A company that surveys ground radiation for mines and public agencies needs a fuel-powered unmanned helicopter. Its crews fly low, slow lines over slopes and forest clearings where a manned aircraft is too dangerous and a battery craft lands too soon. Two people bring the craft in a van, take the main rotor blades off for the journey, and work from grass, dust and light rain. They carry kerosene, the only fuel that their sites allow.

The usual instrument is a gamma spectrometer that hangs under the craft. Crews also fly lighter and heavier instruments, and sometimes fly home without one, so the craft must balance in each case. If the engine stops, the craft must still be steered down to a landing. A second person must be able to stop the engine from afar.

The maker is a small aircraft workshop. It mills, turns, prints, welds, and works sheet, tube, wood and plastics. Its regular suppliers cast, forge, mould, extrude, cut gears, heat-treat and coat. It has no fibre lay-up.

| Need | Target or limit |
|---|---|
| Volume | 24 a year |
| Take-off mass | 75 kg at most |
| Payload, with its housing | up to 30 kg |
| Usual instrument | 260 × 130 × 140 mm, 14 kg, 24 V, 20 W; four M4 threads underneath, 244 × 114 mm apart |
| Endurance with that instrument | 2 h |
| Main rotor diameter | 3.6 m at most |
| Length, width, height without main blades | 3.6, 0.9, 1.2 m at most |
| Clearance under the payload, standing | 120 mm at least |
| Level touchdown at 75 kg, no repair | 1.5 m/s |

# The design

**What the brief asks of the machine**

At 75 kg the rotor lifts 736 N. The other cases are a touchdown of ½ × 75 × 1.5² = 84 J, 300 N on the payload mounting, and an engine failure in flight.

**1. A 3.2 m rotor, so that hover leaves power to climb**

The disc is 8.0 m², so the ideal hover power is 736 × √(736 / (2 × 1.225 × 8.0)) = 4.5 kW. At an assumed efficiency of 65% that is 6.9 kW at the mast.
- A 2.4 m disc would need 9.2 kW.
- A 3.6 m disc would save about 0.8 kW, but sits on the limit and needs a boom 200 mm longer.

I choose a bought 12 kW turboshaft. It burns kerosene, weighs 4.1 kg and runs smoothly beside a sensitive crystal. A piston engine would burn less fuel, but would shake the crystal. After belt, gears and tail rotor, 110 N m remain at 950 rpm, or 10.9 kW.

**2. From 8,550 to 950 rpm in two steps**

One bevel stage of 9:1 with a 16-tooth pinion needs 144 teeth. At module 2 that is 288 mm across, in a frame 164 mm wide inside. So a toothed belt halves the speed (24 to 48 teeth), and a bevel set of 16 and 72 teeth does the rest with a 144 mm crown gear.

The large pulley sits on a sprag freewheel rated at 50 N m. It carries 12,000 W / 448 rad/s = 27 N m. With the engine stopped, the main rotor still drives the tail.

**3. A low boom, out of the blades' reach**

The rotor can teeter 10° either way. Leaving out the blades' 2° of upward cone, its tip then drops to 980 − 1,600 × sin 10° = 702 mm. A boom at engine height, 733 mm, would be struck. At 560 mm its top is at 583 mm, 119 mm lower before the blade bends. This puts the crown gear at the foot of the mast and the engine above the tail drive. The two rotor discs pass 285 mm apart.

**4. Two plates that hold mast and pinion shaft in line**

Two 3 mm side plates in 7075-T6 carry gearbox, engine, servos, trays and landing gear. They are laser-cut, so windows and most holes need no tool. Dowels locate gear case and mast plate, and shoulder screws locate the bulkhead behind the pulley.

The 25 mm mast (42CrMo4, 12 mm bore) runs in two 6205 bearings 291 mm apart. Crossed diagonals take the upper bearing's side load down to the gear case. At a short peak of 120 N m, the M8 bolt through hub and mast sees 120 N m / 25 mm = 4.8 kN in each shear plane, or 95 MPa on its plain shank.

**5. Blades that pull over a tonne each**

Two blades on one teetering spindle balance each other's pull inside the spindle. Three blades can't share one spindle, and would each need a hinge or flexure of their own.

Without laminate, each blade is two routed spruce halves bonded round a 6 mm S355 spar. An estimated 1.65 kg, centred 0.72 m out, pulls 1.65 × 99.5² × 720 mm ≈ 11.8 kN. If the wood carried none of the pull, the spar's 11 × 6 mm bar would see at most 179 MPa in plain tension. The bar lies in the nose, which also moves the blade's mass forward against flutter.

With the grip the pull is about 12.6 kN. It passes through an M44 × 1.5 cartridge to a roller thrust bearing and an M10 spindle bolt, at 12,600 / 58 = 217 MPa. The 10 mm blade bolt is in double shear at 75 MPa. These are steady stresses: fatigue from the bending in each turn is still to be worked out for blades, grips and spindle.

**6. Servos against blade twist**

I allow 10 N m of pitch moment a blade, still to be measured. On a 65 mm horn that is 154 N a link. When the links pull opposite ways, one of three swashplate rods takes up to ⅔ × 20 N m / 70 mm = 190 N. A 7 N m servo on a 30 mm horn gives 233 N at mid-travel, and more towards its ends at ±42°.

**7. Two metres of tail drive**

At 110 N m the tail rotor must push 110 / 2.185 = 50 N. A 15 mm tube shaft turns at 4,275 rpm inside the 45 × 1.5 mm boom. Unsupported over 1.83 m it would whirl near 700 rpm. Three rubber-mounted bearings cut the spans to about 460 mm and raise that towards 11,000 rpm, less what the rubber gives. A closed 1:1 mitre box turns the drive. The pitch pushrod runs in a second tube under the boom, on four guides that keep it from buckling. A hoop reaches 86 mm below the tail disc.

**8. Payload in front, fuel at the mast**

The payload box hangs ahead of the mast and balances the tail.
- **Light loads:** 0.27 kg steel plates stack on studs, up to 26 a side, and the hangers slide 150 mm forward.
- **Heavy loads:** they bolt further aft, in floor holes at 61 mm pitch. Four pitches match the instrument's 244 mm.

The two tanks are centred on the mast, so burning fuel hardly shifts the balance.

A touchdown within 30 mm, with no lift left in the rotor, peaks at 2 × (84 J + 736 N × 30 mm) / 30 mm = 7.1 kN, 9.6 times the weight. One rail's 150 N then becomes 1,440 N. If all of it hung on the front hanger, the drilled section of a 25 × 2 mm tube would see 1,440 × 246 / 537 = 660 MPa, and 6061-T6 yields at about 240. So the rails are 25 × 5 mm tube in 7075-T6, which sees 1,440 × 246 / 886 = 400 MPa and yields at about 480. This costs 1.0 kg for the pair.

**9. Arches as springs**

Two arches of 25 × 2.5 mm tube in 7075-T6 stand on the skids. They are bent while soft and then aged. I estimate that they store 110 J before they bend for good. They unbolt for replacement.

**10. Power that outlives the engine**

A starter-generator and a 24 V, 10 Ah battery share one bus. The servos have fuses but no relay. A stop switch, or a stop receiver on its own radio link, drops only the fuel relay. Four 48 W servos at full power could run for over an hour on the full battery.

**Making 24 a year**

- **Milled and turned aluminium:** housings, walls, hub and grips. No casting tool pays back, and inside corners are rounded for the cutter.
- **Turned, hardened and ground 42CrMo4:** mast, spindle and tail box shafts.
- **Laser-cut, some folded:** plates, trays, payload box. The folds of the box and of the pan under its floor leave slots of about 3 mm at their corners, which are closed with polyurethane sealant over aluminium tape inside.
- **Sawn or bent tube:** boom, rails, skids, guard.
- **Vacuum-formed ASA:** nose, panels and tail fairing, on male tools with 3° of draft.
- **Rotomoulded HDPE:** tanks, hollow in one piece, with turned HDPE bosses welded in.
- **Bought:** engine, bevel and mitre gears, bearings, freewheel, belt, servos, autopilot, pump, battery.

The engine's fuel hose and the leads that pass beside the belt are clipped outside the side plates, which shield them. The tail servo's lead runs inside, below the belt.

**Assembly and service**

1. Ream gear case and bulkhead through both side plates. Keep them as a set.
2. Build the gearbox with pulley and mast plate, and dowel it to the right plate.
3. Add boom blocks, engine, servo walls and trays. Close the left plate.
4. Fit belt and bulkhead through the plate's window, and tension the belt by raising the engine.
5. Slide in the finished boom and tail box. Add tail servo, guard, fairing and tail rotor.
6. Fit landing gear, rails and payload box.
7. Fit swashplate, deck, head and links. Then add panels, tanks, nose and blades.

For a new belt, boom and unscrewed engine draw back, and the plates stay closed.

**Check against the brief**

| Target | Verdict |
|---|---|
| 24 a year | met: no process needs a larger run |
| 75 kg take-off | met only by limiting fuel. The budget without fuel is 53.7 kg with box and instrument; metal and wood may add 7.7 kg |
| 30 kg payload | missed in use: the rails carry it, but at the heavier estimate only about 1 kg of fuel remains, and a heavier engine may take that too. Question to the buyer: how long must it fly with 30 kg? |
| Usual instrument | met: it fits the box (130 mm wide between pillars 136 mm apart, 140 mm high under 158 mm), its bolt holes and a fused 24 V socket |
| 2 h endurance | likely missed with this engine, and to be tested with the next: 13.6 kg of fuel allows 6.8 kg/h, or about 0.9 kg per kWh in hover, which is little for so small a turbine. A thriftier engine has to be found, though heavier: a recuperated turbine, or a kerosene piston engine with the payload box hung in rubber. A piston engine also needs a belt and freewheel rated for its pulses |
| Rotor 3.6 m | met, 3.2 m |
| Length, width, height | met: 3.21 m of 3.6 m with a tail blade pointing aft, 0.77 m of 0.9 m, 1.01 m of 1.2 m. Each main blade comes off with one M10 bolt |
| Clearance 120 mm | met, about 140 mm under the screw heads with the arches loaded |
| Touchdown 1.5 m/s | to be tested: 84 J against an estimated 110 J. If the rotor no longer lifts, the weight adds about 736 N × 30 mm = 22 J, which leaves almost no margin. If a drop test bends the arches, they need a thicker wall, and the stiffer gear's load on the rails must be reckoned again. With the arches as drawn, the rails see 400 MPa at most, below their yield |
| Balance at every load | to be tested; an empty box needs up to 14 kg of steel. A heavier engine pulls the balance aft, so steel and hanger positions must be worked out again for it |
| Landing without engine, remote stop | to be tested in flight |
| Dust and light rain | missed as drawn, and to be tested once covers and filter are fitted; grip and tail box bearings and the corners of the payload box and its pan are sealed, but the deck is open round the mast and over the belt, and the starter-generator stands uncovered behind it. The starter-generator and what lies under the deck's openings need splash covers that leave the engine its air. Its intake has no dust filter yet; one must be added, and the power that it costs worked out |

These weak spots must be settled before release:
- The tanks hold about 20 litres each, more than the mass limit lets in, so crews must fuel by weight. The tanks must shrink to 13.6 kg / 0.84 kg/l / 2 = 8.1 litres each, reckoned with the densest kerosene, less what a heavier engine takes; heavier loads still need weighing.
- Blade flutter is only estimated, at about 1,700 rpm. Before the first flight, a whirl test behind a barrier must show none, even above the highest speed of a descent without engine.
- The tail grips' thrust bearings have a thin margin at full pedal, an estimated static safety of 2.2 at the needles' outer ends. The whirl test must include full pedal, and leave no dents in their races; otherwise the grips need larger bearings.

**Still open, and not yet in the model below**
- **Holds up its release:** engine with its drive and balance, tank size, rotor fatigue, whirl test, drop test, flight tests of landing without engine and of the remote stop, splash covers, intake filter, and the buyer's answer on 30 kg.

design.py (build123d, millimetres) builds the pieces and their assembly, and ends with product, the parts list, where each made piece names the folder of its shop programs. Its other words: bodies: what moves as one, the first standing still; joins: how the copies of a body hold; joints: a tree, each at 0 in the pose drawn; stops: copies that meet at the end of a range; loops: pins that close a linkage; couples: gears, screws, belts and cables; cables: drawn only; order: each copy with the way it comes from, and how far; show: about six seconds of the product at work; bends: pressed aside as the other moves; carries: the load of its use; yearly: how many are made in a year; spec: the ratings, loads, sizes and flows of such a product; drives: what moves each axis; tools: tool points with their payload; balances: it walks, flies, swims or balances; tolerances: datums, sizes and fits that matter, by piece. Part 1 of 6:

FILE: design.py
"""A 75 kg class turbine helicopter, drawn with x forward, y left and the mast on the z axis, and then turned to its heading."""
import functools
import math

from build123d import *


X, Y, Z = Vector(1, 0, 0), Vector(0, 1, 0), Vector(0, 0, 1)
SIDES, HEADING = (1, -1), -90
UP = (Align.CENTER, Align.CENTER, Align.MIN)

# Standard parts
PITCH = {3: 0.5, 4: 0.7, 5: 0.8, 6: 1, 8: 1.25, 10: 1.5}
CLEAR = {3: 3.4, 4: 4.5, 5: 5.5, 6: 6.6, 8: 9, 10: 11}
HEAD_D = {3: 5.5, 4: 7, 5: 8.5, 6: 10, 8: 13, 10: 16}
KEY_AF = {3: 2.5, 4: 3, 5: 4, 6: 5, 8: 6, 10: 8}
NUT_AF = {3: 5.5, 4: 7, 5: 8, 6: 10, 8: 13, 10: 16}
NYLOC_H = {4: (3.2, 5), 5: (4.7, 6.2), 6: (5.2, 7), 8: (6.8, 9.2), 10: (8.4, 11.4)}
BEARINGS = {"6205": (25, 52, 15), "6204": (20, 47, 14), "6004": (20, 42, 12), "3204": (20, 47, 20.6), "3811": (55, 72, 13),
            "NA4903": (17, 30, 14), "6902": (15, 28, 7), "6901": (12, 24, 6), "6803": (17, 26, 5), "688": (8, 16, 5)}
THRUSTS = {"81105": (25, 42, 11), "AXK0821": (8, 21, 4)}  # with both their washers
KEYS = {8: (7, 4), 6: (4, 2.5), 5: (5, 3), 4: (4, 2.5), 3: (3, 1.8)}  # DIN 6885 (6 wide: the low form of sheet 3): height, depth in the shaft
ROD_ENDS = {5: dict(ball=12, width=12, neck=7.4, head=18, thick=5.6, shank=9, length=27, thread=13),
            3: dict(ball=7, width=8, neck=4.6, head=10, thick=3.4, shank=5.5, length=15, thread=8)}
CIRCLIPS = {17: (16.2, 20, 1), 47: (43, 49.5, 1.75), 55: (52, 61, 2), 72: (65, 75, 2.5)}  # in the grooves of DIN 471 and 472: inside, outside, thickness
SEAL, SEAL_RING = (25, 35, 7), (20, 25, 30)
LOCKNUTS = {25: (38, 10.5, 1.5), 20: (32, 9.6, 1), 12: (21, 7.6, 1)}  # GUK, with a nylon insert: outside, height, pitch
CORD, CORD_GROOVE, CORD_DEPTH = 2, 2.6, 1.55
THIN_CORD, THIN_GROOVE, THIN_DEPTH = 1.5, 2, 1.1
BONDED, DOWEL_GRIP = 0.04, 0.02  # the play of a ring that is set in retaining compound, and how far a hole is under its m6 dowel
DOWEL, DOWEL_PLAY, KEY_PLAY = (4, 12), 0.02, 0.06
SHOULDER_SCREW = (6.5, 10, 5, 9.5)  # ISO 7379: shoulder and its length, thread and its length

# Landing gear
TUBE_D, TUBE_WALL, TUBE_BEND = 25, 2, 110
ARCH_WALL, ARCH_BEND = 2.5, 125  # the arches are the springs of the gear
TRACK, ARCH_X, ARCH_Z, LEG_LEAN = 740, 230, 425, 20
SKID_HEEL, SKID_KNEE, SKID_TOE, SKID_RISE = -340, 403, 84, 50
STUB_NECK, STUB_SPIGOT, STUB_SCREWS = 32, 80, (52, 92)
RAIL_Y, RAIL_Z, RAIL_X, RAIL_WALL = 110, 376, (-398, 655), 5  # thick enough for a hard touchdown with 30 kg
SADDLE_L, SADDLE_W, SADDLE_H, SADDLE_BOLT, SADDLE_SCREW = 52, 20, 28, 19, (15, 21)
SEAT_DEPTH, SHOE_H = 5, 17

# Payload box
BOX_X, BOX_HALF, BOX_Z, BOX_T, FLOOR_T = (-148, 528), 114, (181, 340), 1, 3
PAN_X, PAN_H = (-148, 428), 30
HANGER_X, HANGER_T, HANGER_BOLT, PILLAR_Y, HANGER_FOOT = (-110, 275, 495), 16, 18, 74, 7
PAN_POSTS = [(x, side * 85) for x in (-60, 140, 380) for side in SIDES]
# What the box holds balances the tail. Trim weights on four studs make a light load up to 14 kg, or to 9 kg with the hangers slid 150 forward on the rails;
# a load over 14 kg is bolted further aft in the floor's rows of holes. Fuel and load together stay within 75 kg at take-off.
TRIM, TRIM_AT, TRIM_STUDS, TRIM_STUD_L, FLOOR_ROW = (180, 40, 5), (380, 88), 70, 150, (61, 11)
INSTRUMENT, INSTRUMENT_X, SOCKET_Y, SOCKET_Z = (260, 130, 140), 380, -15, 258

FRAME_Y, PLATE_T = 82, 3
SIDE_OUTLINE = [(-290, 439), (290, 439), (400, 500), (560, 500), (560, 535), (445, 650), (262, 690), (186, 872), (150, 872), (112, 806),
                (-122, 806), (-160, 872), (-196, 872), (-214, 790), (-365, 760), (-365, 520)]
SIDE_WINDOWS = [[(-48, 604), (84, 604), (84, 772), (-48, 772)], [(-166, 746), (-84, 746), (-84, 790), (-166, 790)],
                [(-170, 458), (-20, 458), (-20, 518), (-170, 518)], [(74, 458), (132, 458), (132, 518), (74, 518)], [(-320, 690), (-204, 690), (-204, 768), (-320, 748)],
                [(-248, 528), (-202, 528), (-202, 668), (-248, 668)], [(156, 536), (278, 536), (278, 616), (156, 616)], [(156, 660), (246, 660), (176, 830), (156, 800)],
                [(-166, 536), (-76, 536), (-76, 586), (-166, 586)], [(424, 534), (524, 534), (424, 622)], [(146, 462), (296, 462), (340, 494), (146, 494)],
                [(322, 534), (370, 534), (370, 636), (322, 644)], [(-38, 536), (38, 536), (38, 586), (-38, 586)]]
BAR, BAR_Y = 12, 50
DECK_BARS, DECK_Z, DECK_T, DECK_HOLE = (-178, 168), 872, 1.5, 184
LOW_BARS, LOW_TRAY_Z, HIGH_BARS, HIGH_TRAY_Z, TRAY_T = (130, 380, 550), 518, (172, 430), 640, 2
SWITCH_AT, HOSE_HOLE, LEAD_HOLE, GROMMET_D = (-310, 622), (46, 484), (294, -4), 22
# Cable clips: x, z and the lead's slope. What passes the belt runs outside the side plates, which shield it.
CLIP_REACH, OUTER_CLIPS = 14, [(x, z, 0) for z in (662, 640) for x in (-66, -184)]
INNER_CLIPS, TAIL_LEAD_CLIPS = [(120, 672, 6), (110, 626, -6), (100, 652, 0), (-66, 651, 0)], [(104, 540, 66), (-8, 490, 22), (-130, 449, 0)]

# Main gearbox, about the point where the mast and the pinion shaft cross
DRIVE_Z, MAST_D, MAST_BORE, MAST_FOOT, MAST_TOP, MAST_COLLAR = 560, 25, 12, -79, 396, (31, 6)
BEVEL_MODULE, CROWN_TEETH, PINION_TEETH, BEVEL_FACE, BEVEL_SHIFT = 2, 72, 16, 22, 0.3
CROWN_WEB, CROWN_BACK, CROWN_HUB, FOOT_BEARING, CASE_FOOT = 20, 25, 48, -66, -72
CASE_R, CASE_BORE, CASE_TOP, CASE_FLOOR, CASE_UNDER, CASE_BACK = 80, 152, 30, -29, -34, 109
CASE_LUG_X, CASE_LUG_Z, LID_BOLT_Y, LID_T, LID_SPIGOT, LID_BOSS, LID_RING = 56, (-22, 4), 68, 5, 7, 12, 8
FOOT_PCD, PINION_PCD, CAP_T, SUMP_H = 64, 60, 4, 17
OIL_LEVEL, LEVEL_PAD = -9, 90  # the oil stands over the crown gear's teeth, and the pinion dips 6
LID_PORTS = [(43, 43), (43, -43), (-30, 45)]  # two speed pickups over the crown gear's teeth, and the breather
PINION_D, PINION_NOSE, PINION_HEEL, PINION_SHOULDER, SHAFT_D = 36.6, 51, 72.6, 26, 20
PINION_SHANK, SHANK_HEX, PINION_SHIM = (15, 22), (12, 9), 2.5  # across, and length
FREEWHEEL, BULKHEAD, BULKHEAD_T, BULKHEAD_BOLT = 134, 178, 12, 18
DRIVE_HEX, PINION_HEX = 9, (204, 222)
MAST_PLATE_Z, MAST_PLATE_T, MAST_PLATE_BOLT = 783, 17, 11
WEB_T, WEB_FOOT, WEB_NODE, WEB_WAIST, WEB_TOP_Y, WEB_POST = 10, 9, 76, 8, 47, (12, 20)

# Belt stage, 640-8M-30, and engine
BELT_PITCH, BELT_W, BELT_BACK, PITCH_LINE = 8, 30, 2.2, 0.69
BIG_TEETH, SMALL_TEETH, PULLEY_W, FLANGE_D, FLANGE_T, FLANGE_FLARE, BELT_X = 48, 24, 34, 68, 3, 12, -148
GROOVES = {SMALL_TEETH: (3.3, 2.68, 11, 0.9), BIG_TEETH: (3.6, 2.63, 7, 1)}  # ISO 13050 H8M: depth, root radius, flank angle, tip radius
ENGINE_Z, ENGINE_PCD, ENGINE_SPIGOT, ENGINE_BOLT, ENGINE_SHAFT, ENGINE_LUG, ENGINE_LUG_Y, SLOT_TRAVEL = 733, 70, 40, 32, 15, 152, 70, 5
JACK_BAR_Z, MOUNT_HALF = 680, 40
ENGINE_L, NOZZLE_D, EXHAUST_L, EXHAUST_LAP, EXHAUST_WALL, EXHAUST_TURN, EXHAUST_TIP = 320, 78, 52, 18, 0.8, 70, 130
EXHAUST_SCREW, LOCK_WIRE, WIRE_HOLE, WIRE_LIFT = (5, 8), 0.8, 1.4, 1.3
SHIELD_X, SHIELD_Z, SHIELD_H, SHIELD_T, SHIELD_BOLTS = (-465, -265), 648, 40, 0.5, (-350, -280)

# Servos and swashplate
SERVO, SERVO_OFFSET, SERVO_FLANGE, SERVO_EARS, SERVO_HEX = (64, 33, 62), 16, (9, 12), (74, 18), 8
SERVO_Z, HORN_L, HORN_T, HORN_GAP, WALL_T, WALL_BOLT_Z = 745, 30, 6, 3, 10, (-49, 17)
SWASH_Z, STAR_R, STAR_DROP, LUG_W, SWASH_BALL = 865, 70, 22, 12, (25, 47, 31, 22, 42.9)  # ISO 12240-1 series K: bore, outside, widths, sphere
STAR_D, SCISSOR_R, DRIVER_Z, DRIVER_R, SCISSOR_ARM, SCISSOR_LINK, SCISSOR_PIN = 80, 58, 915, 27, 44, 58, 5
SCISSOR_TURN = -45  # the turning scissor trails the first blade, so that its grip teeters down beside the knee
ANCHOR_R, ANCHOR_Z, SLEEVE_D, CLIP_MARGIN = 52, 785, 59, 4.5

# Main rotor, along a blade from the mast
HUB_Z, ROTOR_R, AZIMUTH, CONE, FLAP, BLADE_PITCH, LINK_R = 980, 1600, -95, 2, 1, 6, 65
HUB_D, HUB_FLAT, NECK_D, NECK_FLAT, NECK_STEP, NECK_END, MAST_BOLT_Z = 60, 20, 40, 18, -32, -58, -44
TEETER, DAMPER_D, DAMPER_T, SPINDLE_D, TEETER_PIN, TEETER_PIN_L, BUSH_D, BUSH_L = 10, 40, 8, 21, 10, 62, 12, 15
TEETER_HEAD, TEETER_THREAD = (16, 6), (8, 14)  # diameter and length
RETAINER, RETAINER_BORE, RETAINER_SCREWS = (43, 42, 1.5), 30, (17.5, 16.5)
END_FLOAT, RECESS = 0.1, 0.3  # each axle is longer than the stack on it, so that its bolt tightens on the axle and not on the bearings
# Inside a grip: its cartridge's thread (size, pitch, length), flange (diameter, flats, thickness), lip and lock screw (size, length, place), and its own blind bore
GRIP = dict(d=54, seat=31, spacer=8, shim=3, washer=5, ramp=(83, 107), fork=93, bolt=122, end=140, flat=20, gap=24.1, bearing="NA4903", thrust="81105", screw=10,
            thread=(44, 1.5, 13), flange=(53, 48, 3.5), lip=26, lock=(4, 8, 49.5), bore=42.4, floor=88.5)
SPINDLE_END, WASHER_PILOT, THREAD_RUNOUT = 72, 2.5, 2  # the run-out in pitches
HORN_SEAT, HORN_SLOT, HORN_FOOT, HORN_BOLTS, PITCH_HORN_T = 25.5, 72, 8, (52, 64), 12
ROOT_T, DOUBLER_T, DOUBLER_L, BLADE_BUSH = 18, 3, 122, 14
ROOT_BOLT, ROOT_BOLTS = 6, [(x, side * 11) for x in (36, 70, 104) for side in SIDES]
# The steel spar: thickness, half-width of its tang, and its stations: distance, leading edge, trailing edge
SPAR_T, SPAR_TANG, SPAR_ROWS, SPAR_PLAY = 6, 18, [(330, 28, 17), (1330, 28, 17), (1405, 28, 21)], 0.1
CELL_X, CELLS, CELL_RIB, CELL_ROWS = (300, 1390), 5, 10, [(-28, -2, 4.5), (-54, -32, 2.8)]  # hollows behind the spar: from, to, and depth in each half
TRAILING_EDGE = 1.6
# Blade stations from the bolt: distance, leading edge, trailing edge, thickness, share of the oval root section
BLADE_ROWS = [(-20, 27, -27, 34, 1), (100, 34, -38, 34, 1), (270, 35, -90, 15, 0), (1410, 35, -90, 15, 0), (ROTOR_R - GRIP["bolt"], 20, -90, 10, 0)]

# Boom and tail drive
BOOM_D, BOOM_WALL, BOOM_FRONT, BRACE_D, BRACE_WALL, BRACE_DROP = 45, 1.5, -250, 18, 1, 44
BOOM_CLAMPS, CLAMP_T, CLAMP_BOLT, CLAMP_SIDE_Z = (-265, -345), 16, 31, (9, 25)
COLLARS, COLLAR_T, COLLAR_TOP, PINCH_DROP, PINCH_Y = (-835, -1765), 20, 29, 29, 12
TAIL_SHAFT_D, TAIL_SHAFT_WALL, CARRIERS, CARRIER_L, COUPLING_L, COUPLING_HEX = 15, 1, (-680, -1140, -1600), 16, 48, 20
TAIL_X, TAIL_Y, TAIL_R, TAIL_AZIMUTH, TAIL_PITCH = -2185, 88, 300, 126, 5
# Tail box, about the point where its shafts cross
MITRE_MODULE, MITRE_TEETH, MITRE_FACE, MITRE_NOSE, MITRE_BACK, TAIL_AXLE = 1.5, 20, 6.5, 10, 21, 12
TAIL_CASE_X, TAIL_CASE_Y, TAIL_CASE_Z, TAIL_CASE_BORE, PLUG_SPIGOT = (-30, 28), (-29, 21), 22, 36, 34
TAIL_BOSS, TAIL_POCKET, COVER_CORD, PLUG_CORD = (26, -33.5), (20, -31.5), 18, 23.5
GREASE_X, RELIEF_AT, GREASE_HOLE = -10, (-8, 12), 16
COVER_BOLTS, PLUG_BOLT, COVER_T, COVER_BEARING, GUIDE_PIN_Z, BRACKET_BOLTS = (15, 16.5), 17, 4, 17, 27, (6, 11)
BOOM_END, PLUG_BEARING, PLUG_END, TAIL_HEX, CRANK_X = 36, 79, 87, (101, 119), 46
SLIDER_Y, PLATE_Y, TAIL_ARM, TAIL_HORN_L, TAIL_SERVO_X, CRANK_T, CRANK_BUSH, TAIL_HUB_D = 38, 48, 22, 16, -203, 5, 7, 22
SLIDER_ENDS = (33, 62)
TAIL_GRIP = dict(d=28, seat=13, spacer=6, shim=2, washer=3.5, ramp=(40, 52), fork=46, bolt=60, end=68, flat=11, gap=10.1, bearing="688", thrust="AXK0821", screw=6,
                 thread=(23, 1, 6), flange=(27, 24, 2.5), lip=13.5, lock=(3, 6, 22.5), bore=22, floor=43.2)
TAIL_ARM_T, TAIL_HUB_BOSS = 6, 9.5
TAIL_ROOT_T, TAIL_DOUBLER_T, TAIL_DOUBLER_L, TAIL_BUSH = 8, 1, 36, 8
TAIL_BLADE_ROWS = [(-11, 11, -11, 14, 1), (15, 13, -14, 14, 1), (61, 14, -36, 6.5, 0), (221, 14, -36, 6.5, 0), (TAIL_R - TAIL_GRIP["bolt"], 8, -36, 5, 0)]
PUSHROD_D, PUSHROD_WALL, ROD_GUIDES, ROD_GUIDE_L = 8, 1, (-590, -980, -1370, -1750), 12

# Tail guard
POST_TOP, POST_LEAN, POST_L, POST_D, POST_WALL, BRACKET_W = (-2291, 555), 12.5, 342, 20, 2.9, 22
TIE_DOWN, TIE_REACH, TIE_STRAP, TIE_HOLE = 118, 27, (3.6, 1.2), 5  # a cable tie holds the fin's tip to the post
HOOP_D, HOOP_WALL, HOOP_LAP, HOOP_BENDS, HOOP_LOW, HOOP_RISE, HOOP_Y, HOOP_TIP = 14, 1.5, 35, (32, 580), 181, 57, -45, 12

# Cowling waterlines: height, half-width, nose, fullness
COWL_ROWS = [(432, 126, 430, 3), (453, 128, 448, 3), (464, 133, 492, 3), (474, 142, 565, 3.2), (483, 149, 636, 3.6), (494, 155, 684, 4), (514, 162, 709, 4.5),
             (534, 167, 725, 5), (552, 169, 725, 5.5), (590, 170, 696, 6.5), (668, 170, 644, 8), (738, 170, 566, 8), (784, 167, 506, 7), (822, 160, 436, 6),
             (853, 146, 348, 5), (872, 124, 268, 4), (881, 92, 195, 3.4)]
COWL_BACK, COWL_WAIST, COWL_TAPER, MOUTH_Z, MOUTH_DEPTH, DRAFT = -240, 250, 0.44, 514, 17, math.tan(math.radians(3))
NOSE_SEAM, NOSE_FOOT, NOSE_WALL, PANEL_BACK, PANEL_FOOT, PANEL_EDGE, PANEL_WALL, PANEL_Y = 205, 441, 1.5, -195, 468, 112, 1.4, 170
NOSE_POSTS, NOSE_POST_Y, BUFFER_T = [(314, 664), (379, 575)], 155, 3.5
CHIN_POSTS, CHIN_SLOPE = {"Rear chin post": (324, 153.8, 506, 15), "Front chin post": (410, 145.9, 514, 27)}, 18.6  # its tip, and how far the flank there looks forward
PANEL_HOLE, PANEL_HOLE_D = (188, 484), 14
SEAM_R, SEAM_DEPTH, NOSE_LINE, TANK_LINE = 4, 0.9, ((180, 557), (545, 532)), ((-268, 605), (274, 546))  # the seam line along nose and tanks
# Tank waterlines: height, half-length, outer face, inner face, corner radius
TANK_ROWS = [(457, 88, 240, 186, 14), (460, 98, 249, 177, 20), (468, 102, 253, 173, 24), (490, 104, 255, 173, 28), (503, 126, 260, 173, 36), (523, 200, 272, 173, 52),
             (545, 264, 283, 173, 66), (570, 288, 288, 173, 70), (596, 290, 288, 173, 70), (770, 290, 288, 173, 70), (806, 289, 284, 173, 68), (836, 278, 264, 173, 56),
             (862, 226, 245, 174, 40), (877, 155, 232, 179, 28), (883, 90, 220, 188, 14)]
TANK_DROOP, SUMP_AHEAD, TANK_WALL, TANK_Y = 24, 8, 3, 173
BAND_Z, BAND_DEPTH, BAND_X = (606, 760), 7, 145
TANK_LUGS, TANK_LUG_D, TANK_LUG_L, LOCK_DEPTH = [(x, z) for x in (130, -130) for z in (610, 720)], 17.7, 32, 18
SOCKET_D, SOCKET_BORE, TANK_BUSH, LOCK_HOLE = 28, 21, (24, 14), 6  # the lugs float in rubber, so that the tank can swell and shrink
FILLER_AT, FILLER_TILT, FILLER_HOLE, FILLER_THREAD, FILLER_D = (55, 264.8, 834.7), 55, 50, 42, 80
OUTLET_AT, OUTLET_HOLE, OUTLET_ENDS, ELBOW_STEM, ELBOW_CORD = (20, 213, 457), 20, (-11, 9), 26, -6
# Tail fairing stations: x, bottom, top, half-width
FAIRING_ROWS = [(-2326, 556, 572, 6), (-2318, 547, 580, 14), (-2284, 538, 587, 23), (-2220, 521, 598, 36), (-2140, 504, 610, 45), (-2062, 501, 619, 48),
                (-1975, 500, 615, 48), (-1830, 497, 598, 39), (-1760, 495, 593, 35), (-1700, 495, 591, 33)]
# Ventral fin waterlines: height, trailing edge, leading edge, half-thickness
FIN_ROWS = [(424, -2294, -2268, 5), (430, -2299, -2246, 9), (445, -2297, -2200, 13), (452, -2295, -2160, 15), (475, -2290, -2142, 18), (505, -2283, -2126, 20), (556, -2270, -2120, 20)]
GLUE_SEAM, OPEN_SEAM = 0.18, 0.5  # between the halves of the nose, and of the tail fairing
FAIRING_FRONT, FAIRING_WALL, FAIRING_MOUNTS, FAIRING_Y, WINDOW, WINDOW_R = -1715, 1.5, (-2062, -1975), 48, (-38, 68, -47, 34), 12

# Fuel system and electrics: size, middle on its tray
LOW_UNITS = {"Battery": ((150, 120, 80), (470, 0)), "Header tank": ((70, 70, 88), (180, -40)), "Fuel filter": ((56, 28, 30), (190, 45)),
             "Fuel pump": ((70, 32, 34), (300, 45)), "Fuel valve": ((44, 28, 36), (310, -45)), "Master switch": ((60, 34, 30), (248, 0))}
HIGH_UNITS = {"Engine controller": ((70, 56, 30), (378, 44)), "Radio": ((70, 44, 18), (378, -48)), "Stop receiver": ((60, 30, 16), (478, -58))}
MASTER_KEY, CHARGE_SOCKET = (-8, 14), (9, 12)  # they reach down through the tray: x on the switch, diameter
AUTOPILOT, AUTOPILOT_AT, BOBBIN_H = (80, 64, 30), (480, 0), 12
BOARD, BOARD_X, BOARD_POST, BOARD_HOLES = (120, 130, 1.6), 248, 10, (110, 120)
BOARD_PLUGS = {"battery": (46, 42), "generator": (46, 20), "fuel": (46, -2), "payload": (46, -24), "autopilot": (24, -54), "receiver": (-24, 44),
               "stop": (-48, 44), "tail horn": (-48, 22), "left horn": (-48, 0), "front horn": (-48, -22), "right horn": (-48, -44)}
PORT_L, HOSE_D, NIPPLE, SERVO_LEAD, FUEL_INLET, STARTER_LEAD = 8, 8, 6, (-46, 0, -52), (-56, 0, -94), (21, 62, -40)
PLUG_D, PLUG_L, PLUG_DROP = 15, 34, 25
AERIAL, AERIAL_ENDS = (6, 58), [((-708, -12, 407), 3), ((-499, -6, 340), -30), ((-342, -4, 364), -14)]  # they hang on their leads: the top of each, and how far it swings aft

# Sizes that follow from those above
TUBE_R, PLATE_OUT, ARCH_BORE = TUBE_D / 2, FRAME_Y + PLATE_T, TUBE_D - 2 * ARCH_WALL
BRACE_Z = DRIVE_Z - BRACE_DROP
PINION_BEARING = FREEWHEEL - SEAL_RING[2] - BEARINGS["3204"][2]
TEETER_STOP = round((SPINDLE_D + 2 * (HUB_FLAT - DAMPER_T) * math.sin(math.radians(TEETER))) / math.cos(math.radians(TEETER)), 1)
REAR_BALL = (-STAR_R * math.cos(math.radians(60)), STAR_R * math.sin(math.radians(60)))
SERVO_SETBACK = ROD_ENDS[5]["width"] / 2 + HORN_T + HORN_GAP
REAR_WALL_X, FRONT_WALL_X = REAR_BALL[0] - SERVO_SETBACK - SERVO_FLANGE[1] - WALL_T, STAR_R + SERVO_SETBACK + SERVO_FLANGE[1]
RING_LINK_R = LINK_R * math.cos(math.radians(BLADE_PITCH))
TAIL_LINK_X = TAIL_GRIP["seat"] - ROD_ENDS[3]["width"] / 2
TAIL_SERVO_Y = ROD_ENDS[3]["width"] / 2 + HORN_T + HORN_GAP
CRANK_Z = -BRACE_DROP + ROD_ENDS[3]["width"] / 2
SHAFT_ENDS = (-PINION_HEX[0] - 1 - COUPLING_HEX - 3, TAIL_X + TAIL_HEX[0] + 1 + COUPLING_HEX + 3)
BRACE_X = (BOOM_CLAMPS[0] + CLAMP_T / 2, COLLARS[1] - COLLAR_T)
PUSHROD_X = (TAIL_SERVO_X - ROD_ENDS[3]["length"] - 6, TAIL_X + CRANK_X + ROD_ENDS[3]["length"] + 6)


# ---------------------------------------------------------------- features

def polar(radius, angle):
    return radius * math.cos(math.radians(angle)), radius * math.sin(math.radians(angle))


def corners(x, y):
    return [(a * x, b * y) for a in SIDES for b in SIDES]


def bolt_circle(diameter, count=4, start=45):
    return [polar(diameter / 2, start + k * 360 / count) for k in range(count)]


def at(point, z=Z, x=None):
    """The place whose z and x axes point these ways."""
    z = Vector(z)
    return Location(Plane(Vector(point), x_dir=x or (X if abs(z.normalized().X) < 0.9 else Y), z_dir=z))


def steps(start, *lands):
    """The outline of lands (diameter, where it ends) that follow each other along z from start."""
    ends = [start, *(end for _, end in lands)]
    return [point for (d, end), begin in zip(lands, ends) for point in ((d, begin), (d, end))]


def turned(outside, inside=None, edge=0.4, mode=Mode.ADD):
    """Revolves the section between two outlines of (diameter, z), with its square outer corners chamfered."""
    inside = inside or [(0, outside[0][1]), (0, outside[-1][1])]
    loop, section = [Vector(d / 2, 0, z) for d, z in [*outside, *inside[::-1]]], []
    for before, here, after in zip(loop[-1:] + loop, loop, loop[1:] + loop[:1]):
        a, b = here - before, after - here
        size = min(edge, 0.4 * a.length, 0.4 * b.length)
        square = a.normalized().cross(b.normalized()).Y < -0.99
        section += [here - a.normalized() * size, here + b.normalized() * size] if square and size and here.X else [here]
    revolve(Face(Wire.make_polygon(section)), Axis.Z, mode=mode)


def groove(d1, d2, start, width):
    turned(steps(start, (max(d1, d2), start + width)), steps(start, (min(d1, d2), start + width)), 0, Mode.SUBTRACT)


def holes(points, d, depth, along=-Z, lead=0.0):
    """Holes from these points; lead chamfers their mouths."""
    with Locations([at(point, along) for point in points]):
        Cylinder(d / 2, depth, align=UP, mode=Mode.SUBTRACT)
        if lead:
            Cone(d / 2 + lead, d / 2, lead, align=UP, mode=Mode.SUBTRACT)


def tapped(points, size, depth, along=-Z):
    """Blind threads, with the tap drill three pitches deeper."""
    holes(points, size, depth, along)
    holes(points, round(size - PITCH[size], 1), depth + 3 * PITCH[size], along)


def edge_threads(spots, size=5, depth=12):
    """Threads in both edges of a piece that stands between the side plates; spots are (y, z) of the piece."""
    for side in SIDES:
        tapped([(side * FRAME_Y, y, z) for y, z in spots], size, depth, -side * X)


def edge_dowels(spots):
    """The dowel holes beside them."""
    for side in SIDES:
        holes([(side * FRAME_Y, y, z) for y, z in spots], DOWEL[0] - DOWEL_GRIP, DOWEL[1] - PLATE_T + 2, -side * X)


def outline(points, radius=0.0, mode=Mode.ADD):
    face = Face(Wire.make_polygon(points))
    add(face.fillet_2d(radius, face.vertices()) if radius else face, mode=mode)


def discs(points, d, mode=Mode.ADD):
    with Locations(list(points)):
        Circle(d / 2, mode=mode)


def patch(x0, x1, y0, y1, radius=0.0, mode=Mode.ADD):
    outline([(x0, y0), (x1, y0), (x1, y1), (x0, y1)], radius, mode)


def blend(sketch, inside, outside=0.0):
    """Rounds a sketch's inside corners for the cutter, and its outside ones."""
    for radius, convex in ((inside, False), (outside, True)):
        chosen = []
        for face in sketch.faces() if radius else []:
            for vertex in face.vertices():
                here = Vector(vertex)
                ways = [way for e in face.edges() for end, way in ((e @ 0, e % 0), (e @ 1, -(e % 1))) if (end - here).length < 1e-5]
                if ways[0].dot(ways[1]) > -0.98 and face.is_inside(here + (ways[0] + ways[1]).normalized() * 0.05) == convex:
                    chosen.append(vertex)
        if chosen:
            fillet(chosen, radius)


def keyseat(width, length, shaft, middle, turn=0):
    with BuildSketch(Plane(Rot(0, 0, turn) * at((shaft / 2 - KEYS[width][1], 0, middle), X, Z))) as seat:
        SlotOverall(length, width)
    extrude(seat.sketch, amount=width, mode=Mode.SUBTRACT)


def keyway_reach(width, shaft):
    return shaft / 2 + KEYS[width][0] - KEYS[width][1] + 0.2


def keyway(width, shaft, play=0.0):
    Box(keyway_reach(width, shaft), width + play, 400, align=(Align.MIN, Align.CENTER, Align.CENTER), mode=Mode.SUBTRACT)


def hexagon(flats, start, end, within=0.0):
    """A hexagonal hole, or with within the flats on a shaft of that diameter."""
    with BuildSketch(Plane.XY.offset(start)) as flat:
        if within:
            Circle(within)
        RegularPolygon(flats / 2, 6, major_radius=False, mode=Mode.SUBTRACT if within else Mode.ADD)
    extrude(flat.sketch, amount=end - start, mode=Mode.SUBTRACT)


def bevel_gap(module, teeth, mate, face, shift):
    """The flank of a tooth gap that lies on +x, at the toe and at the heel: its root, middle and beyond its tip."""
    cone, r, h = math.atan2(teeth, mate), module * teeth / 2, module * mate / 2
    virtual, pressure, involute = r / math.cos(cone), math.radians(20), lambda angle: math.tan(angle) - angle
    tip, root, heel = module * (1 + shift), -module * (1.25 - shift), []
    for radius in (virtual + root, virtual + (root + tip) / 2, virtual + tip + 0.5 * module):
        half = (module * (math.pi / 2 - 2 * shift * math.tan(pressure)) + 0.1 * module) / (2 * virtual) + involute(math.acos(min(virtual * math.cos(pressure) / radius, 1))) - involute(pressure)
        n = radius * math.cos(half) - virtual
        heel.append(Vector(r + n * math.cos(cone), radius * math.sin(half), h - n * math.sin(cone)))
    return [[point * k for point in heel] for k in (0.92 - face / math.hypot(r, h), 1.04)]


def bevel_gear(module, teeth, mate, face, shift, front, rim, hub, bore=0):
    """Straight teeth about the apex; front and rim are its faces, hub the lands behind them."""
    cone, r, h = math.atan2(teeth, mate), module * teeth / 2, module * mate / 2
    inner, tip, gaps = 1 - face / math.hypot(r, h), module * (1 + shift), []
    on_cone = lambda n, k=1: (2 * k * (r + n * math.cos(cone)), k * (h - n * math.sin(cone)))
    turned([on_cone((h - front / inner) / math.sin(cone), inner), on_cone(tip, inner), on_cone(tip), on_cone((h - rim) / math.sin(cone)), *steps(rim, *hub)], steps(front, (bore, hub[-1][1])), 0.3)
    for left in bevel_gap(module, teeth, mate, face, shift):
        right = [Vector(p.X, -p.Y, p.Z) for p in left]
        gaps.append(Wire([Edge.make_three_point_arc(*left), Edge.make_line(left[2], right[2]), Edge.make_three_point_arc(*right[::-1]), Edge.make_line(right[0], left[0])]))
    cutter = Solid.make_loft(gaps, ruled=True)
    add([cutter.rotate(Axis.Z, (k + 0.25) * 360 / teeth) for k in range(teeth)], mode=Mode.SUBTRACT)


def nipple(place, way, length):
    """For a hose, with a bead behind its tip."""
    with Locations(at(place, way)):
        Cylinder(NIPPLE / 2, length, align=UP)
    with Locations(at(Vector(place) + way * (length - 3), way)):
        Cone(NIPPLE / 2 + 0.5, NIPPLE / 2 - 0.2, 3, align=UP)


def bent_tube(points, radii, d, wall):
    """A tube along straights that meet at these points, bent to these radii."""
    points = [Vector(p) for p in points]
    edges, here = [], points[0]
    for before, corner, after, radius in zip(points, points[1:], points[2:], radii):
        a, b = (corner - before).normalized(), (after - corner).normalized()
        reach = radius * math.tan(math.radians(a.get_angle(b)) / 2)
        edges += [Edge.make_line(here, corner - a * reach), Edge.make_tangent_arc(corner - a * reach, a, corner + b * reach)]
        here = corner + b * reach
    with BuildSketch(Plane(points[0], z_dir=points[1] - points[0])) as section:
        Circle(d / 2)
        Circle(d / 2 - wall, mode=Mode.SUBTRACT)
    sweep(section.sketch, Wire([*edges, Edge.make_line(here, points[-1])]))


def tube(d, wall, start, end):
    turned(steps(start, (d, end)), steps(start, (d - 2 * wall, end)), 0)


def make_ring(bore, d, length, edge=0.3):
    with BuildPart() as part:
        turned(steps(0, (d, length)), steps(0, (bore, length)), edge)
    return part.part


def make_post(d, length, size, depth):
    """A round spacer with a thread in each end."""
    with BuildPart() as part:
        turned(steps(0, (d, length)))
        tapped([(0, 0, 0)], size, depth, Z)
        tapped([(0, 0, length)], size, depth)
    return part.part


def folded_pan(length, width, height, thick):
    """A sheet on z = 0 with its four sides folded up, and relieved corners."""
    bend = 2 * thick
    with BuildSketch() as floor:
        Rectangle(length - 2 * bend, width - 2 * bend)
    extrude(floor.sketch, amount=thick)
    for turn, reach, span in ((0, length, width), (90, width, length), (180, length, width), (270, width, length)):
        with BuildSketch(Plane.XZ.rotated((0, 0, turn))) as side:
            discs([(reach / 2 - bend, bend)], 2 * bend)
            discs([(reach / 2 - bend, bend)], 2 * thick, Mode.SUBTRACT)
            patch(reach / 2 - bend, reach / 2, 0, bend, mode=Mode.INTERSECT)
            patch(reach / 2 - thick, reach / 2, bend, height)
        extrude(side.sketch, amount=span / 2 - bend - thick, both=True)


# ---------------------------------------------------------------- skins

def eased(rows, count):
    """So many rows, on curves that pass through the given ones and never overshoot them."""
    steps = [math.dist(a, b) ** 0.5 for a, b in zip(rows, rows[1:])]
    rates = [[(v - u) / h for u, v in zip(a, b)] for a, b, h in zip(rows, rows[1:], steps)]
    slopes = [rates[0], *([2 * p * q / (p + q) if p * q > 0 else 0 for p, q in zip(a, b)] for a, b in zip(rates, rates[1:])), rates[-1]]
    out = []
    for i in range(count):
        s, k = i * sum(steps) / (count - 1), 0
        while k < len(steps) - 1 and s > steps[k]:
            s, k = s - steps[k], k + 1
        t, h = s / steps[k], steps[k]
        out.append([(1 + 2 * t) * (1 - t) ** 2 * a + t * (1 - t) ** 2 * h * p + t * t * (3 - 2 * t) * b + t * t * (t - 1) * h * q for a, b, p, q in zip(rows[k], rows[k + 1], slopes[k], slopes[k + 1])])
    return out


def ramp(value, start, end):
    """0 before start, 1 beyond end, and a smooth step between."""
    t = min(max((value - start) / (end - start), 0), 1)
    return t * t * (3 - 2 * t)


def skin(grid, wall=0.0, closed=True, caps=(1, 1), bent=lambda point: point, ruled=False):
    """A solid through rows of points that run anticlockwise about the way the rows follow each other. With wall: the room inside it."""
    count, wires = len(grid[0]), []
    way = (grid[0][count // 3] - grid[0][0]).cross(grid[0][2 * count // 3] - grid[0][0]).normalized()
    for i, row in enumerate(grid):
        points = []
        for j, p in enumerate(row):
            before, after = (row[j - 1], row[(j + 1) % count]) if closed else (row[max(j - 1, 0)], row[min(j + 1, count - 1)])
            below, above = grid[max(i - 1, 0)][j], grid[min(i + 1, len(grid) - 1)][j]
            inward = (above - below).cross(after - before).normalized()
            if i in (0, len(grid) - 1):
                inward += way * ((caps[0] if i == 0 else -caps[1]) - inward.dot(way))
            points.append(bent(p + inward * wall))
        curve = Edge.make_spline(points, periodic=closed, parameters=list(range(count + closed)))
        wires.append(Wire([curve] if closed else [curve, Edge.make_line(points[-1], points[0])]))
    return Solid.make_loft(wires, ruled)


def band(z):
    """How deep the recessed band round the tank's corners and the cowling's cheeks lies at that height."""
    return BAND_DEPTH * ramp(z, BAND_Z[0] - 18, BAND_Z[0] + 18) * ramp(z, BAND_Z[1] + 12, BAND_Z[1] - 12)


def drafted(p):
    """Brow and roof fall away from the middle, so that the left half comes off its tool."""
    return Vector(p.X - DRAFT * p.Y * ramp(p.X, COWL_WAIST, 450), p.Y, p.Z + DRAFT * (PANEL_EDGE - p.Y) * ramp(p.Z, 780, DECK_Z))


@functools.cache
def cowl_body(wall=0.0):
    grid, reach = [], max(row[2] for row in COWL_ROWS) - COWL_WAIST
    for z, half, nose, full in eased(COWL_ROWS, 48):
        waist = min(COWL_WAIST, nose - 130)
        side = [(waist + (COWL_BACK - waist) * (0.35 * t + 0.65 * t * t), half) for t in (k / 7 for k in range(7, 0, -1))]
        for t in (math.sin(k * math.pi / 36) for k in range(19)):
            side.append((waist + (nose - waist) * t, half * (1 - COWL_TAPER * ((nose - waist) * t / reach) ** 1.6) * math.sqrt(1 - t ** full)))
        cheek = 0.4 * (z - BAND_Z[0])
        side = [(x, y - band(z) * ramp(x, 170, 270) * ramp(x, 460 - cheek, 380 - cheek)) for x, y in side]
        mouth = MOUTH_DEPTH * ramp(z, MOUTH_Z - 24, MOUTH_Z) * ramp(z, MOUTH_Z + 32, MOUTH_Z)
        side = [(x - mouth * ramp(x, 540, 700), y * (1 - mouth / 130 * ramp(x, 470, 640))) for x, y in side]
        grid.append([Vector(x, -y, z) for x, y in side] + [Vector(x, y, z) for x, y in side[-2::-1]])
    return skin(grid, wall, closed=False, caps=(-1, 1), bent=drafted)


@functools.cache
def tank_body(wall=0.0, ruled=False):
    grid, (low, *_), (high, *_) = [], TANK_ROWS[0], TANK_ROWS[-1]
    for z, half, outer, inner, corner in eased(TANK_ROWS, 56):
        back = min(18, corner)
        heel = back + 1.2 * (corner - back) * max(ramp(z, 580, 540), ramp(z, 820, 860))
        side = [((half - heel) * math.sin(k * math.pi / 14), inner) for k in range(6)]
        side += [(half - heel + heel * math.sin(a), inner + back - back * math.cos(a)) for a in (k * math.pi / 6 for k in range(4))]
        side += [(half - corner + corner * math.cos(a), inner + back + (outer - inner - back) * math.sin(a)) for a in (k * math.pi / 12 for k in range(1, 7))]
        side += [((half - corner) * k / 9, outer) for k in range(8, -1, -1)]
        edge = BAND_X + 0.15 * (z - sum(BAND_Z) / 2)
        side = [(x - band(z) / 2 * ramp(x, half - corner, half), y - band(z) * ramp(x, edge - 25, edge + 25) * ramp(y, inner + back, outer)) for x, y in side]
        droop, ahead = TANK_DROOP * ramp(z, low + 30, low + 100) * ramp(z, high, high - 200), SUMP_AHEAD * ramp(z, low + 100, low + 30)
        grid.append([Vector(x + ahead, y, z - droop * ramp(x, -200, 300)) for x, y in side + [(-x, y) for x, y in side[-2:0:-1]]])
    return skin(grid, wall, ruled=ruled)


def seam(body, line, wall=0.0):
    """The round bead that sinks a line into a shell's left flank, and runs out at both ends. With wall: into the room inside it."""
    (x0, z0), (x1, z1), sections = *line, []
    for t in ((1 - math.cos(k * math.pi / 24)) / 2 for k in range(25)):
        point, normal = max(body.find_intersection_points(Axis((x0 + (x1 - x0) * t, 0, z0 + (z1 - z0) * t), Y)), key=lambda hit: hit[0].Y)
        centre = point + normal * (SEAM_R + SEAM_DEPTH - 2 * SEAM_DEPTH * ramp(min(t, 1 - t), 0, 0.05))
        sections.append(Wire.make_circle(SEAM_R + wall, Plane(centre, x_dir=normal, z_dir=normal.cross(Z))))
    return Solid.make_loft(sections)


def nose_body(wall=0.0):
    return cowl_body(wall) - seam(cowl_body(), NOSE_LINE, wall)


def seamed_tank(wall=0.0, ruled=False):
    return tank_body(wall, ruled) - seam(tank_body(), TANK_LINE, wall)


def oval(count, fullness):
    full = lambda v: math.copysign(abs(round(v, 9)) ** fullness, v)
    return [(full(math.cos(t)), full(math.sin(t))) for t in ((k + 0.5) * 2 * math.pi / count for k in range(count))]


@functools.cache
def fairing_body(wall=0.0):
    pod = [[Vector(x, half * u, (low + high) / 2 + (high - low) / 2 * v) for u, v in oval(28, 0.9)] for x, low, high, half in eased(FAIRING_ROWS, 26)]
    fin = [[Vector((back + front) / 2 + (front - back) / 2 * u, half * v, z) for u, v in oval(28, 0.8)] for z, back, front, half in eased(FIN_ROWS, 18)]
    return skin(pod, wall, caps=(1, -1), bent=lambda p: p + X * DRAFT * p.Y).fuse(skin(fin, wall, bent=lambda p: p + Z * DRAFT * p.Y))  # the left half's ends have draft


def within(x, y, z):
    return Solid.make_box(x[1] - x[0], y[1] - y[0], z[1] - z[0], Plane((x[0], y[0], z[0])))


def aerofoil(x, lead, trail, thick, root, tail):
    """A NACA four-digit section with a trailing edge tail thick, blended by root into an oval."""
    side = []
    for s in ((1 - math.cos(k * math.pi / 14)) / 2 for k in range(15)):
        naca = 5 * (0.2969 * s ** 0.5 - 0.126 * s - 0.3516 * s ** 2 + 0.2843 * s ** 3 - 0.1036 * s ** 4)
        side.append((lead + (trail - lead) * s, thick * ((1 - root) * naca + root * math.sqrt(s * (1 - 0.96 * s))) + s * tail / 2))
    points = [Vector(x, y, z) for y, z in side[::-1]] + [Vector(x, y, -z) for y, z in side[1:]]
    return Wire([Edge.make_spline(points, parameters=list(range(len(points)))), Edge.make_line(points[-1], points[0])])


# ---------------------------------------------------------------- landing gear and payload box

SKID_PATH = [(SKID_HEEL, 0, 0), (SKID_KNEE, 0, 0), Vector(SKID_KNEE, 0, 0) + X.rotate(Axis.Y, -SKID_RISE) * SKID_TOE]
LEG_FEET = [Vector(0, side * TRACK / 2, TUBE_R) for side in SIDES]
LEG_WAYS = [Z.rotate(Axis.X, side * LEG_LEAN) for side in SIDES]
LEG_L = (ARCH_Z - TUBE_R) / math.cos(math.radians(LEG_LEAN))
ARCH_PATH = [LEG_FEET[0] + LEG_WAYS[0] * STUB_NECK, LEG_FEET[0] + LEG_WAYS[0] * LEG_L, LEG_FEET[1] + LEG_WAYS[1] * LEG_L, LEG_FEET[1] + LEG_WAYS[1] * STUB_NECK]
BOX_SIZE = (BOX_X[1] - BOX_X[0], 2 * BOX_HALF, BOX_Z[1] - BOX_Z[0])
PAN_SIZE = (PAN_X[1] - PAN_X[0], 2 * BOX_HALF, PAN_H)
BOX_MID, PAN_MID = sum(BOX_X) / 2, sum(PAN_X) / 2
PILLARS = [(x, side * PILLAR_Y) for x in HANGER_X for side in SIDES]
TRIM_HOLES = [(TRIM_AT[0] + x, y) for x, y in corners(TRIM_STUDS / 2, TRIM_AT[1])]


def feet(size, middle=(0, 0)):
    """Where the screws go into the underside of a bought unit."""
    x, y = size[0] / 2 - 8, size[1] / 2 - 8
    return [(middle[0] + a, middle[1] + b) for a, b in (corners(x, y) if size[1] > 40 else [(x, 0), (-x, 0)])]


def make_skid():
    with BuildPart() as part:
        bent_tube(SKID_PATH, [TUBE_BEND], TUBE_D, TUBE_WALL)
    return part.part


def make_arch():
    with BuildPart() as part:
        bent_tube(ARCH_PATH, [ARCH_BEND] * 2, TUBE_D, ARCH_WALL)
        holes([foot + way * s + X * TUBE_R for foot, way in zip(LEG_FEET, LEG_WAYS) for s in STUB_SCREWS], CLEAR[4], TUBE_R, -X)
    return part.part


def make_skid_stub():
    """Welded on the skid; the leg slips over it."""
    top = STUB_NECK + STUB_SPIGOT
    with BuildPart() as part:
        turned(steps(4, (TUBE_D, STUB_NECK), (ARCH_BORE - 0.15, top)), steps(4, (10, top)))
        holes([(-TUBE_D, 0, 0)], TUBE_D, 2 * TUBE_D, X)
        holes([(TUBE_R, 0, s) for s in STUB_SCREWS], 4, TUBE_R, -X)
    return part.part


def make_saddle():
    """Hangs an arch on a side plate. Its z runs along the arch, outward from the plate."""
    length = RAIL_Y + SADDLE_W / 2 - PLATE_OUT
    with BuildPart() as part:
        with BuildSketch():
            patch(-SADDLE_L / 2, SADDLE_L / 2, 0.5, SADDLE_H, 2)
            Circle(TUBE_R, mode=Mode.SUBTRACT)
        extrude(amount=length)
        tapped([(side * SADDLE_SCREW[0], SADDLE_SCREW[1], 0) for side in SIDES], 5, 12, Z)
        tapped([(side * SADDLE_BOLT, 0.5, RAIL_Y - PLATE_OUT) for side in SIDES], 5, 16, Y)
    return part.part


def make_cross_saddle():
    """Lies between an arch above and a rail below."""
    drop = ARCH_Z - RAIL_Z
    with BuildPart() as part:
        with BuildSketch(Plane.XY.offset(-SADDLE_W / 2)):
            patch(-SADDLE_L / 2, SADDLE_L / 2, -drop + TUBE_R - SEAT_DEPTH + 1, -0.5)
            Circle(TUBE_R, mode=Mode.SUBTRACT)
        extrude(amount=SADDLE_W)
        holes([(-SADDLE_L, -drop, 0)], TUBE_D, 2 * SADDLE_L, X)
        holes([(side * SADDLE_BOLT, 0, 0) for side in SIDES], CLEAR[5], drop, -Y)
    return part.part


def make_rail_shoe():
    with BuildPart() as part:
        with BuildSketch(Plane.YZ.offset(-SADDLE_L / 2)):
            patch(-SADDLE_W / 2, SADDLE_W / 2, -SHOE_H, -TUBE_R + SEAT_DEPTH - 1)
            Circle(TUBE_R, mode=Mode.SUBTRACT)
        extrude(amount=SADDLE_L)
        holes([(side * SADDLE_BOLT, 0, -SHOE_H) for side in SIDES], CLEAR[5], SHOE_H, Z)
    return part.part


def make_rail():
    with BuildPart() as part:
        tube(TUBE_D, RAIL_WALL, *RAIL_X)
        holes([(0, TUBE_R, a * ARCH_X + b * SADDLE_BOLT) for a in SIDES for b in SIDES], CLEAR[5], TUBE_D, -Y)
    return part.part


def make_hanger():
    """Clamps under a rail; its foot reaches inboard over a pillar of the box."""
    low, foot, ear = BOX_Z[1] - RAIL_Z, PILLAR_Y - RAIL_Y, HANGER_BOLT + 6
    with BuildPart() as part:
        with BuildSketch(Plane.XY.offset(-HANGER_T / 2)) as side:
            outline([(foot - 8, low), (2, low), (ear, -17), (ear, -0.5), (-ear, -0.5), (-ear, low + HANGER_FOOT), (foot - 8, low + HANGER_FOOT)])
            Circle(TUBE_R, mode=Mode.SUBTRACT)
            blend(side, 4)
        extrude(amount=HANGER_T)
        tapped([(side * HANGER_BOLT, -0.5, 0) for side in SIDES], 5, 11, -Y)
        holes([(foot, low, 0)], CLEAR[5], HANGER_FOOT, Y)
    return part.part


def make_hanger_cap():
    ear = HANGER_BOLT + 6
    with BuildPart() as part:
        with BuildSketch(Plane.XY.offset(-HANGER_T / 2)):
            outline([(-ear, 0.5), (ear, 0.5), (ear, 16), (-ear, 16)], 2)
            Circle(TUBE_R, mode=Mode.SUBTRACT)
        extrude(amount=HANGER_T)
        holes([(side * HANGER_BOLT, 16, 0) for side in SIDES], CLEAR[5], 16, -Y)
    return part.part


def make_box_shell():
    """Built open side up, and hung the other way round."""
    with BuildPart() as part:
        folded_pan(*BOX_SIZE, BOX_T)
        holes([(x - BOX_MID, y, 0) for x, y in PILLARS], CLEAR[5], BOX_T, Z)
        holes([(BOX_SIZE[0] / 2, -SOCKET_Y, BOX_Z[1] - SOCKET_Z)], GROMMET_D, BOX_T, -X)
    return part.part


def make_box_floor():
    with BuildPart() as part:
        with BuildSketch():
            patch(BOX_X[0] - 2, BOX_X[1] + 2, -BOX_HALF - 2, BOX_HALF + 2, 4)
            discs(PILLARS, CLEAR[5], Mode.SUBTRACT)
            discs(TRIM_HOLES, CLEAR[6], Mode.SUBTRACT)
            discs(PAN_POSTS + [(x - k * FLOOR_ROW[0], y) for x, y in feet(INSTRUMENT, (INSTRUMENT_X, 0))[:2] for k in range(FLOOR_ROW[1])], CLEAR[4], Mode.SUBTRACT)
            for x in range(-120, 400, 110):
                patch(x, x + 95, -46, 46, 15, Mode.SUBTRACT)
        extrude(amount=FLOOR_T)
    return part.part


def make_trim_weight():
    """It weighs 0.27 kg, and the studs take up to 26 a side; the middle hole clears the screw of a pan post."""
    with BuildPart() as part:
        with BuildSketch():
            RectangleRounded(*TRIM[:2], 4)
            Circle(8, mode=Mode.SUBTRACT)
            discs([(side * TRIM_STUDS / 2, 0) for side in SIDES], CLEAR[6], Mode.SUBTRACT)
        extrude(amount=TRIM[2])
    return part.part

def make_belly_pan():
    with BuildPart() as part:
        folded_pan(*PAN_SIZE, BOX_T)
        holes([(x - PAN_MID, y, 0) for x, y in PAN_POSTS], CLEAR[4], BOX_T, Z)
    return part.part


def make_box_pillar():
    return make_post(12, BOX_SIZE[2] - BOX_T, 5, 14)


def make_pan_post():
    with BuildPart() as part:
        turned(steps(0, (10, PAN_H - BOX_T)), steps(0, (4, PAN_H - BOX_T)), 0.3)
    return part.part


# ---------------------------------------------------------------- frame

BULKHEAD_X, ENGINE_X = -BULKHEAD - BULKHEAD_T / 2, -BULKHEAD - BULKHEAD_T
BARS = [(x, DECK_Z - BAR / 2) for x in DECK_BARS] + [(x, LOW_TRAY_Z - BAR / 2) for x in LOW_BARS] + [(x, HIGH_TRAY_Z - BAR / 2) for x in HIGH_BARS] + [(BULKHEAD_X, JACK_BAR_Z)]
GEARBOX_BOLTS = [(side * CASE_LUG_X, DRIVE_Z + z) for side in SIDES for z in CASE_LUG_Z] + [(side * MAST_PLATE_BOLT, MAST_PLATE_Z + MAST_PLATE_T / 2) for side in SIDES]
WALL_BOLTS, BLOCK_BOLTS = [(x + WALL_T / 2, SERVO_Z + z) for x in (FRONT_WALL_X, REAR_WALL_X) for z in WALL_BOLT_Z], [(x, DRIVE_Z + z) for x in BOOM_CLAMPS for z in CLAMP_SIDE_Z]
CORE_BOLTS = GEARBOX_BOLTS + WALL_BOLTS + BLOCK_BOLTS
# Dowels in both plates, and the shoulders of the bulkhead's screws, keep the bearings of mast and pinion shaft in line
# The holes of gear case and bulkhead are drilled and reamed through the side plates, with the bulkhead on a mandrel in the pinion's bore; the plates' dowel holes are then reamed to a slip fit
DOWELS = {"Gear case": [(side * CASE_LUG_X, DRIVE_Z + sum(CASE_LUG_Z) / 2) for side in SIDES], "Mast plate": [(0, MAST_PLATE_Z + MAST_PLATE_T / 2)]}
BULKHEAD_BOLTS = [(BULKHEAD_X, DRIVE_Z + side * BULKHEAD_BOLT) for side in SIDES]
ENGINE_BOLTS = [(BULKHEAD_X, ENGINE_Z + side * ENGINE_BOLT) for side in SIDES]
ENGINE_STAY = (ENGINE_X - ENGINE_LUG, ENGINE_Z)
SADDLE_BOLTS = [(a * ARCH_X + b * SADDLE_SCREW[0], ARCH_Z + SADDLE_SCREW[1]) for a in SIDES for b in SIDES]
SERVO_HOLES = [(x - SERVO_OFFSET, y) for x, y in corners(SERVO_EARS[0] / 2, SERVO_EARS[1] / 2)]
TAIL_SERVO_BOLTS = [(TAIL_SERVO_X + x, BRACE_Z - TAIL_HORN_L + y) for x, y in SERVO_HOLES]
SHIELD_SCREWS = [(x, SHIELD_Z + SHIELD_H * 0.6) for x in SHIELD_BOLTS]
BOARD_SCREWS = [(BOARD_X + x, y) for x, y in corners(BOARD_HOLES[0] / 2, BOARD_HOLES[1] / 2)]
LUG_FOOT_Y = PANEL_Y + 0.5


def make_side_plate():
    with BuildPart() as part:
        with BuildSketch():
            outline(SIDE_OUTLINE, 8)
            for window in SIDE_WINDOWS:
                outline(window, 10, Mode.SUBTRACT)
            discs(CORE_BOLTS + BARS + SADDLE_BOLTS, CLEAR[5], Mode.SUBTRACT)
            discs(TAIL_SERVO_BOLTS + SHIELD_SCREWS + NOSE_POSTS + [(x, z) for x, _, z, _ in CHIN_POSTS.values()], CLEAR[4], Mode.SUBTRACT)
            discs(TANK_LUGS, CLEAR[6], Mode.SUBTRACT)
            discs([(x, z) for x, z, _ in OUTER_CLIPS + INNER_CLIPS + TAIL_LEAD_CLIPS], CLEAR[4], Mode.SUBTRACT)
            discs([spot for spots in DOWELS.values() for spot in spots], DOWEL[0] + DOWEL_PLAY, Mode.SUBTRACT)
            discs(BULKHEAD_BOLTS, SHOULDER_SCREW[0], Mode.SUBTRACT)
            discs([SWITCH_AT], 6.4, Mode.SUBTRACT)
            discs([HOSE_HOLE], GROMMET_D, Mode.SUBTRACT)
            with Locations([*ENGINE_BOLTS, ENGINE_STAY]):  # the engine slides up to tension the belt
                SlotCenterToCenter(SLOT_TRAVEL, CLEAR[5], rotation=90, mode=Mode.SUBTRACT)
        extrude(amount=PLATE_T)
    return part.part


def make_cross_bar():
    with BuildPart() as part:
        Box(2 * FRAME_Y, BAR, BAR)
        edge_threads([(0, 0)])
        holes([(side * BAR_Y, 0, BAR / 2) for side in SIDES], 4, BAR)
    return part.part


def make_low_tray():
    with BuildPart() as part:
        with BuildSketch():
            patch(LOW_BARS[0] - 10, LOW_BARS[-1] + 10, -FRAME_Y + 3, FRAME_Y - 3, 8)
            patch(420, 520, -38, 38, 12, Mode.SUBTRACT)
            patch(316, 362, -20, 18, 12, Mode.SUBTRACT)
            for x, d in (MASTER_KEY, CHARGE_SOCKET):
                discs([Vector(LOW_UNITS["Master switch"][1]) + X * x], d + 1, Mode.SUBTRACT)
            discs([LEAD_HOLE], GROMMET_D, Mode.SUBTRACT)
            discs([(x, side * BAR_Y) for x in LOW_BARS for side in SIDES] + [spot for unit in LOW_UNITS.values() for spot in feet(*unit)], CLEAR[4], Mode.SUBTRACT)
        extrude(amount=TRAY_T)
    return part.part
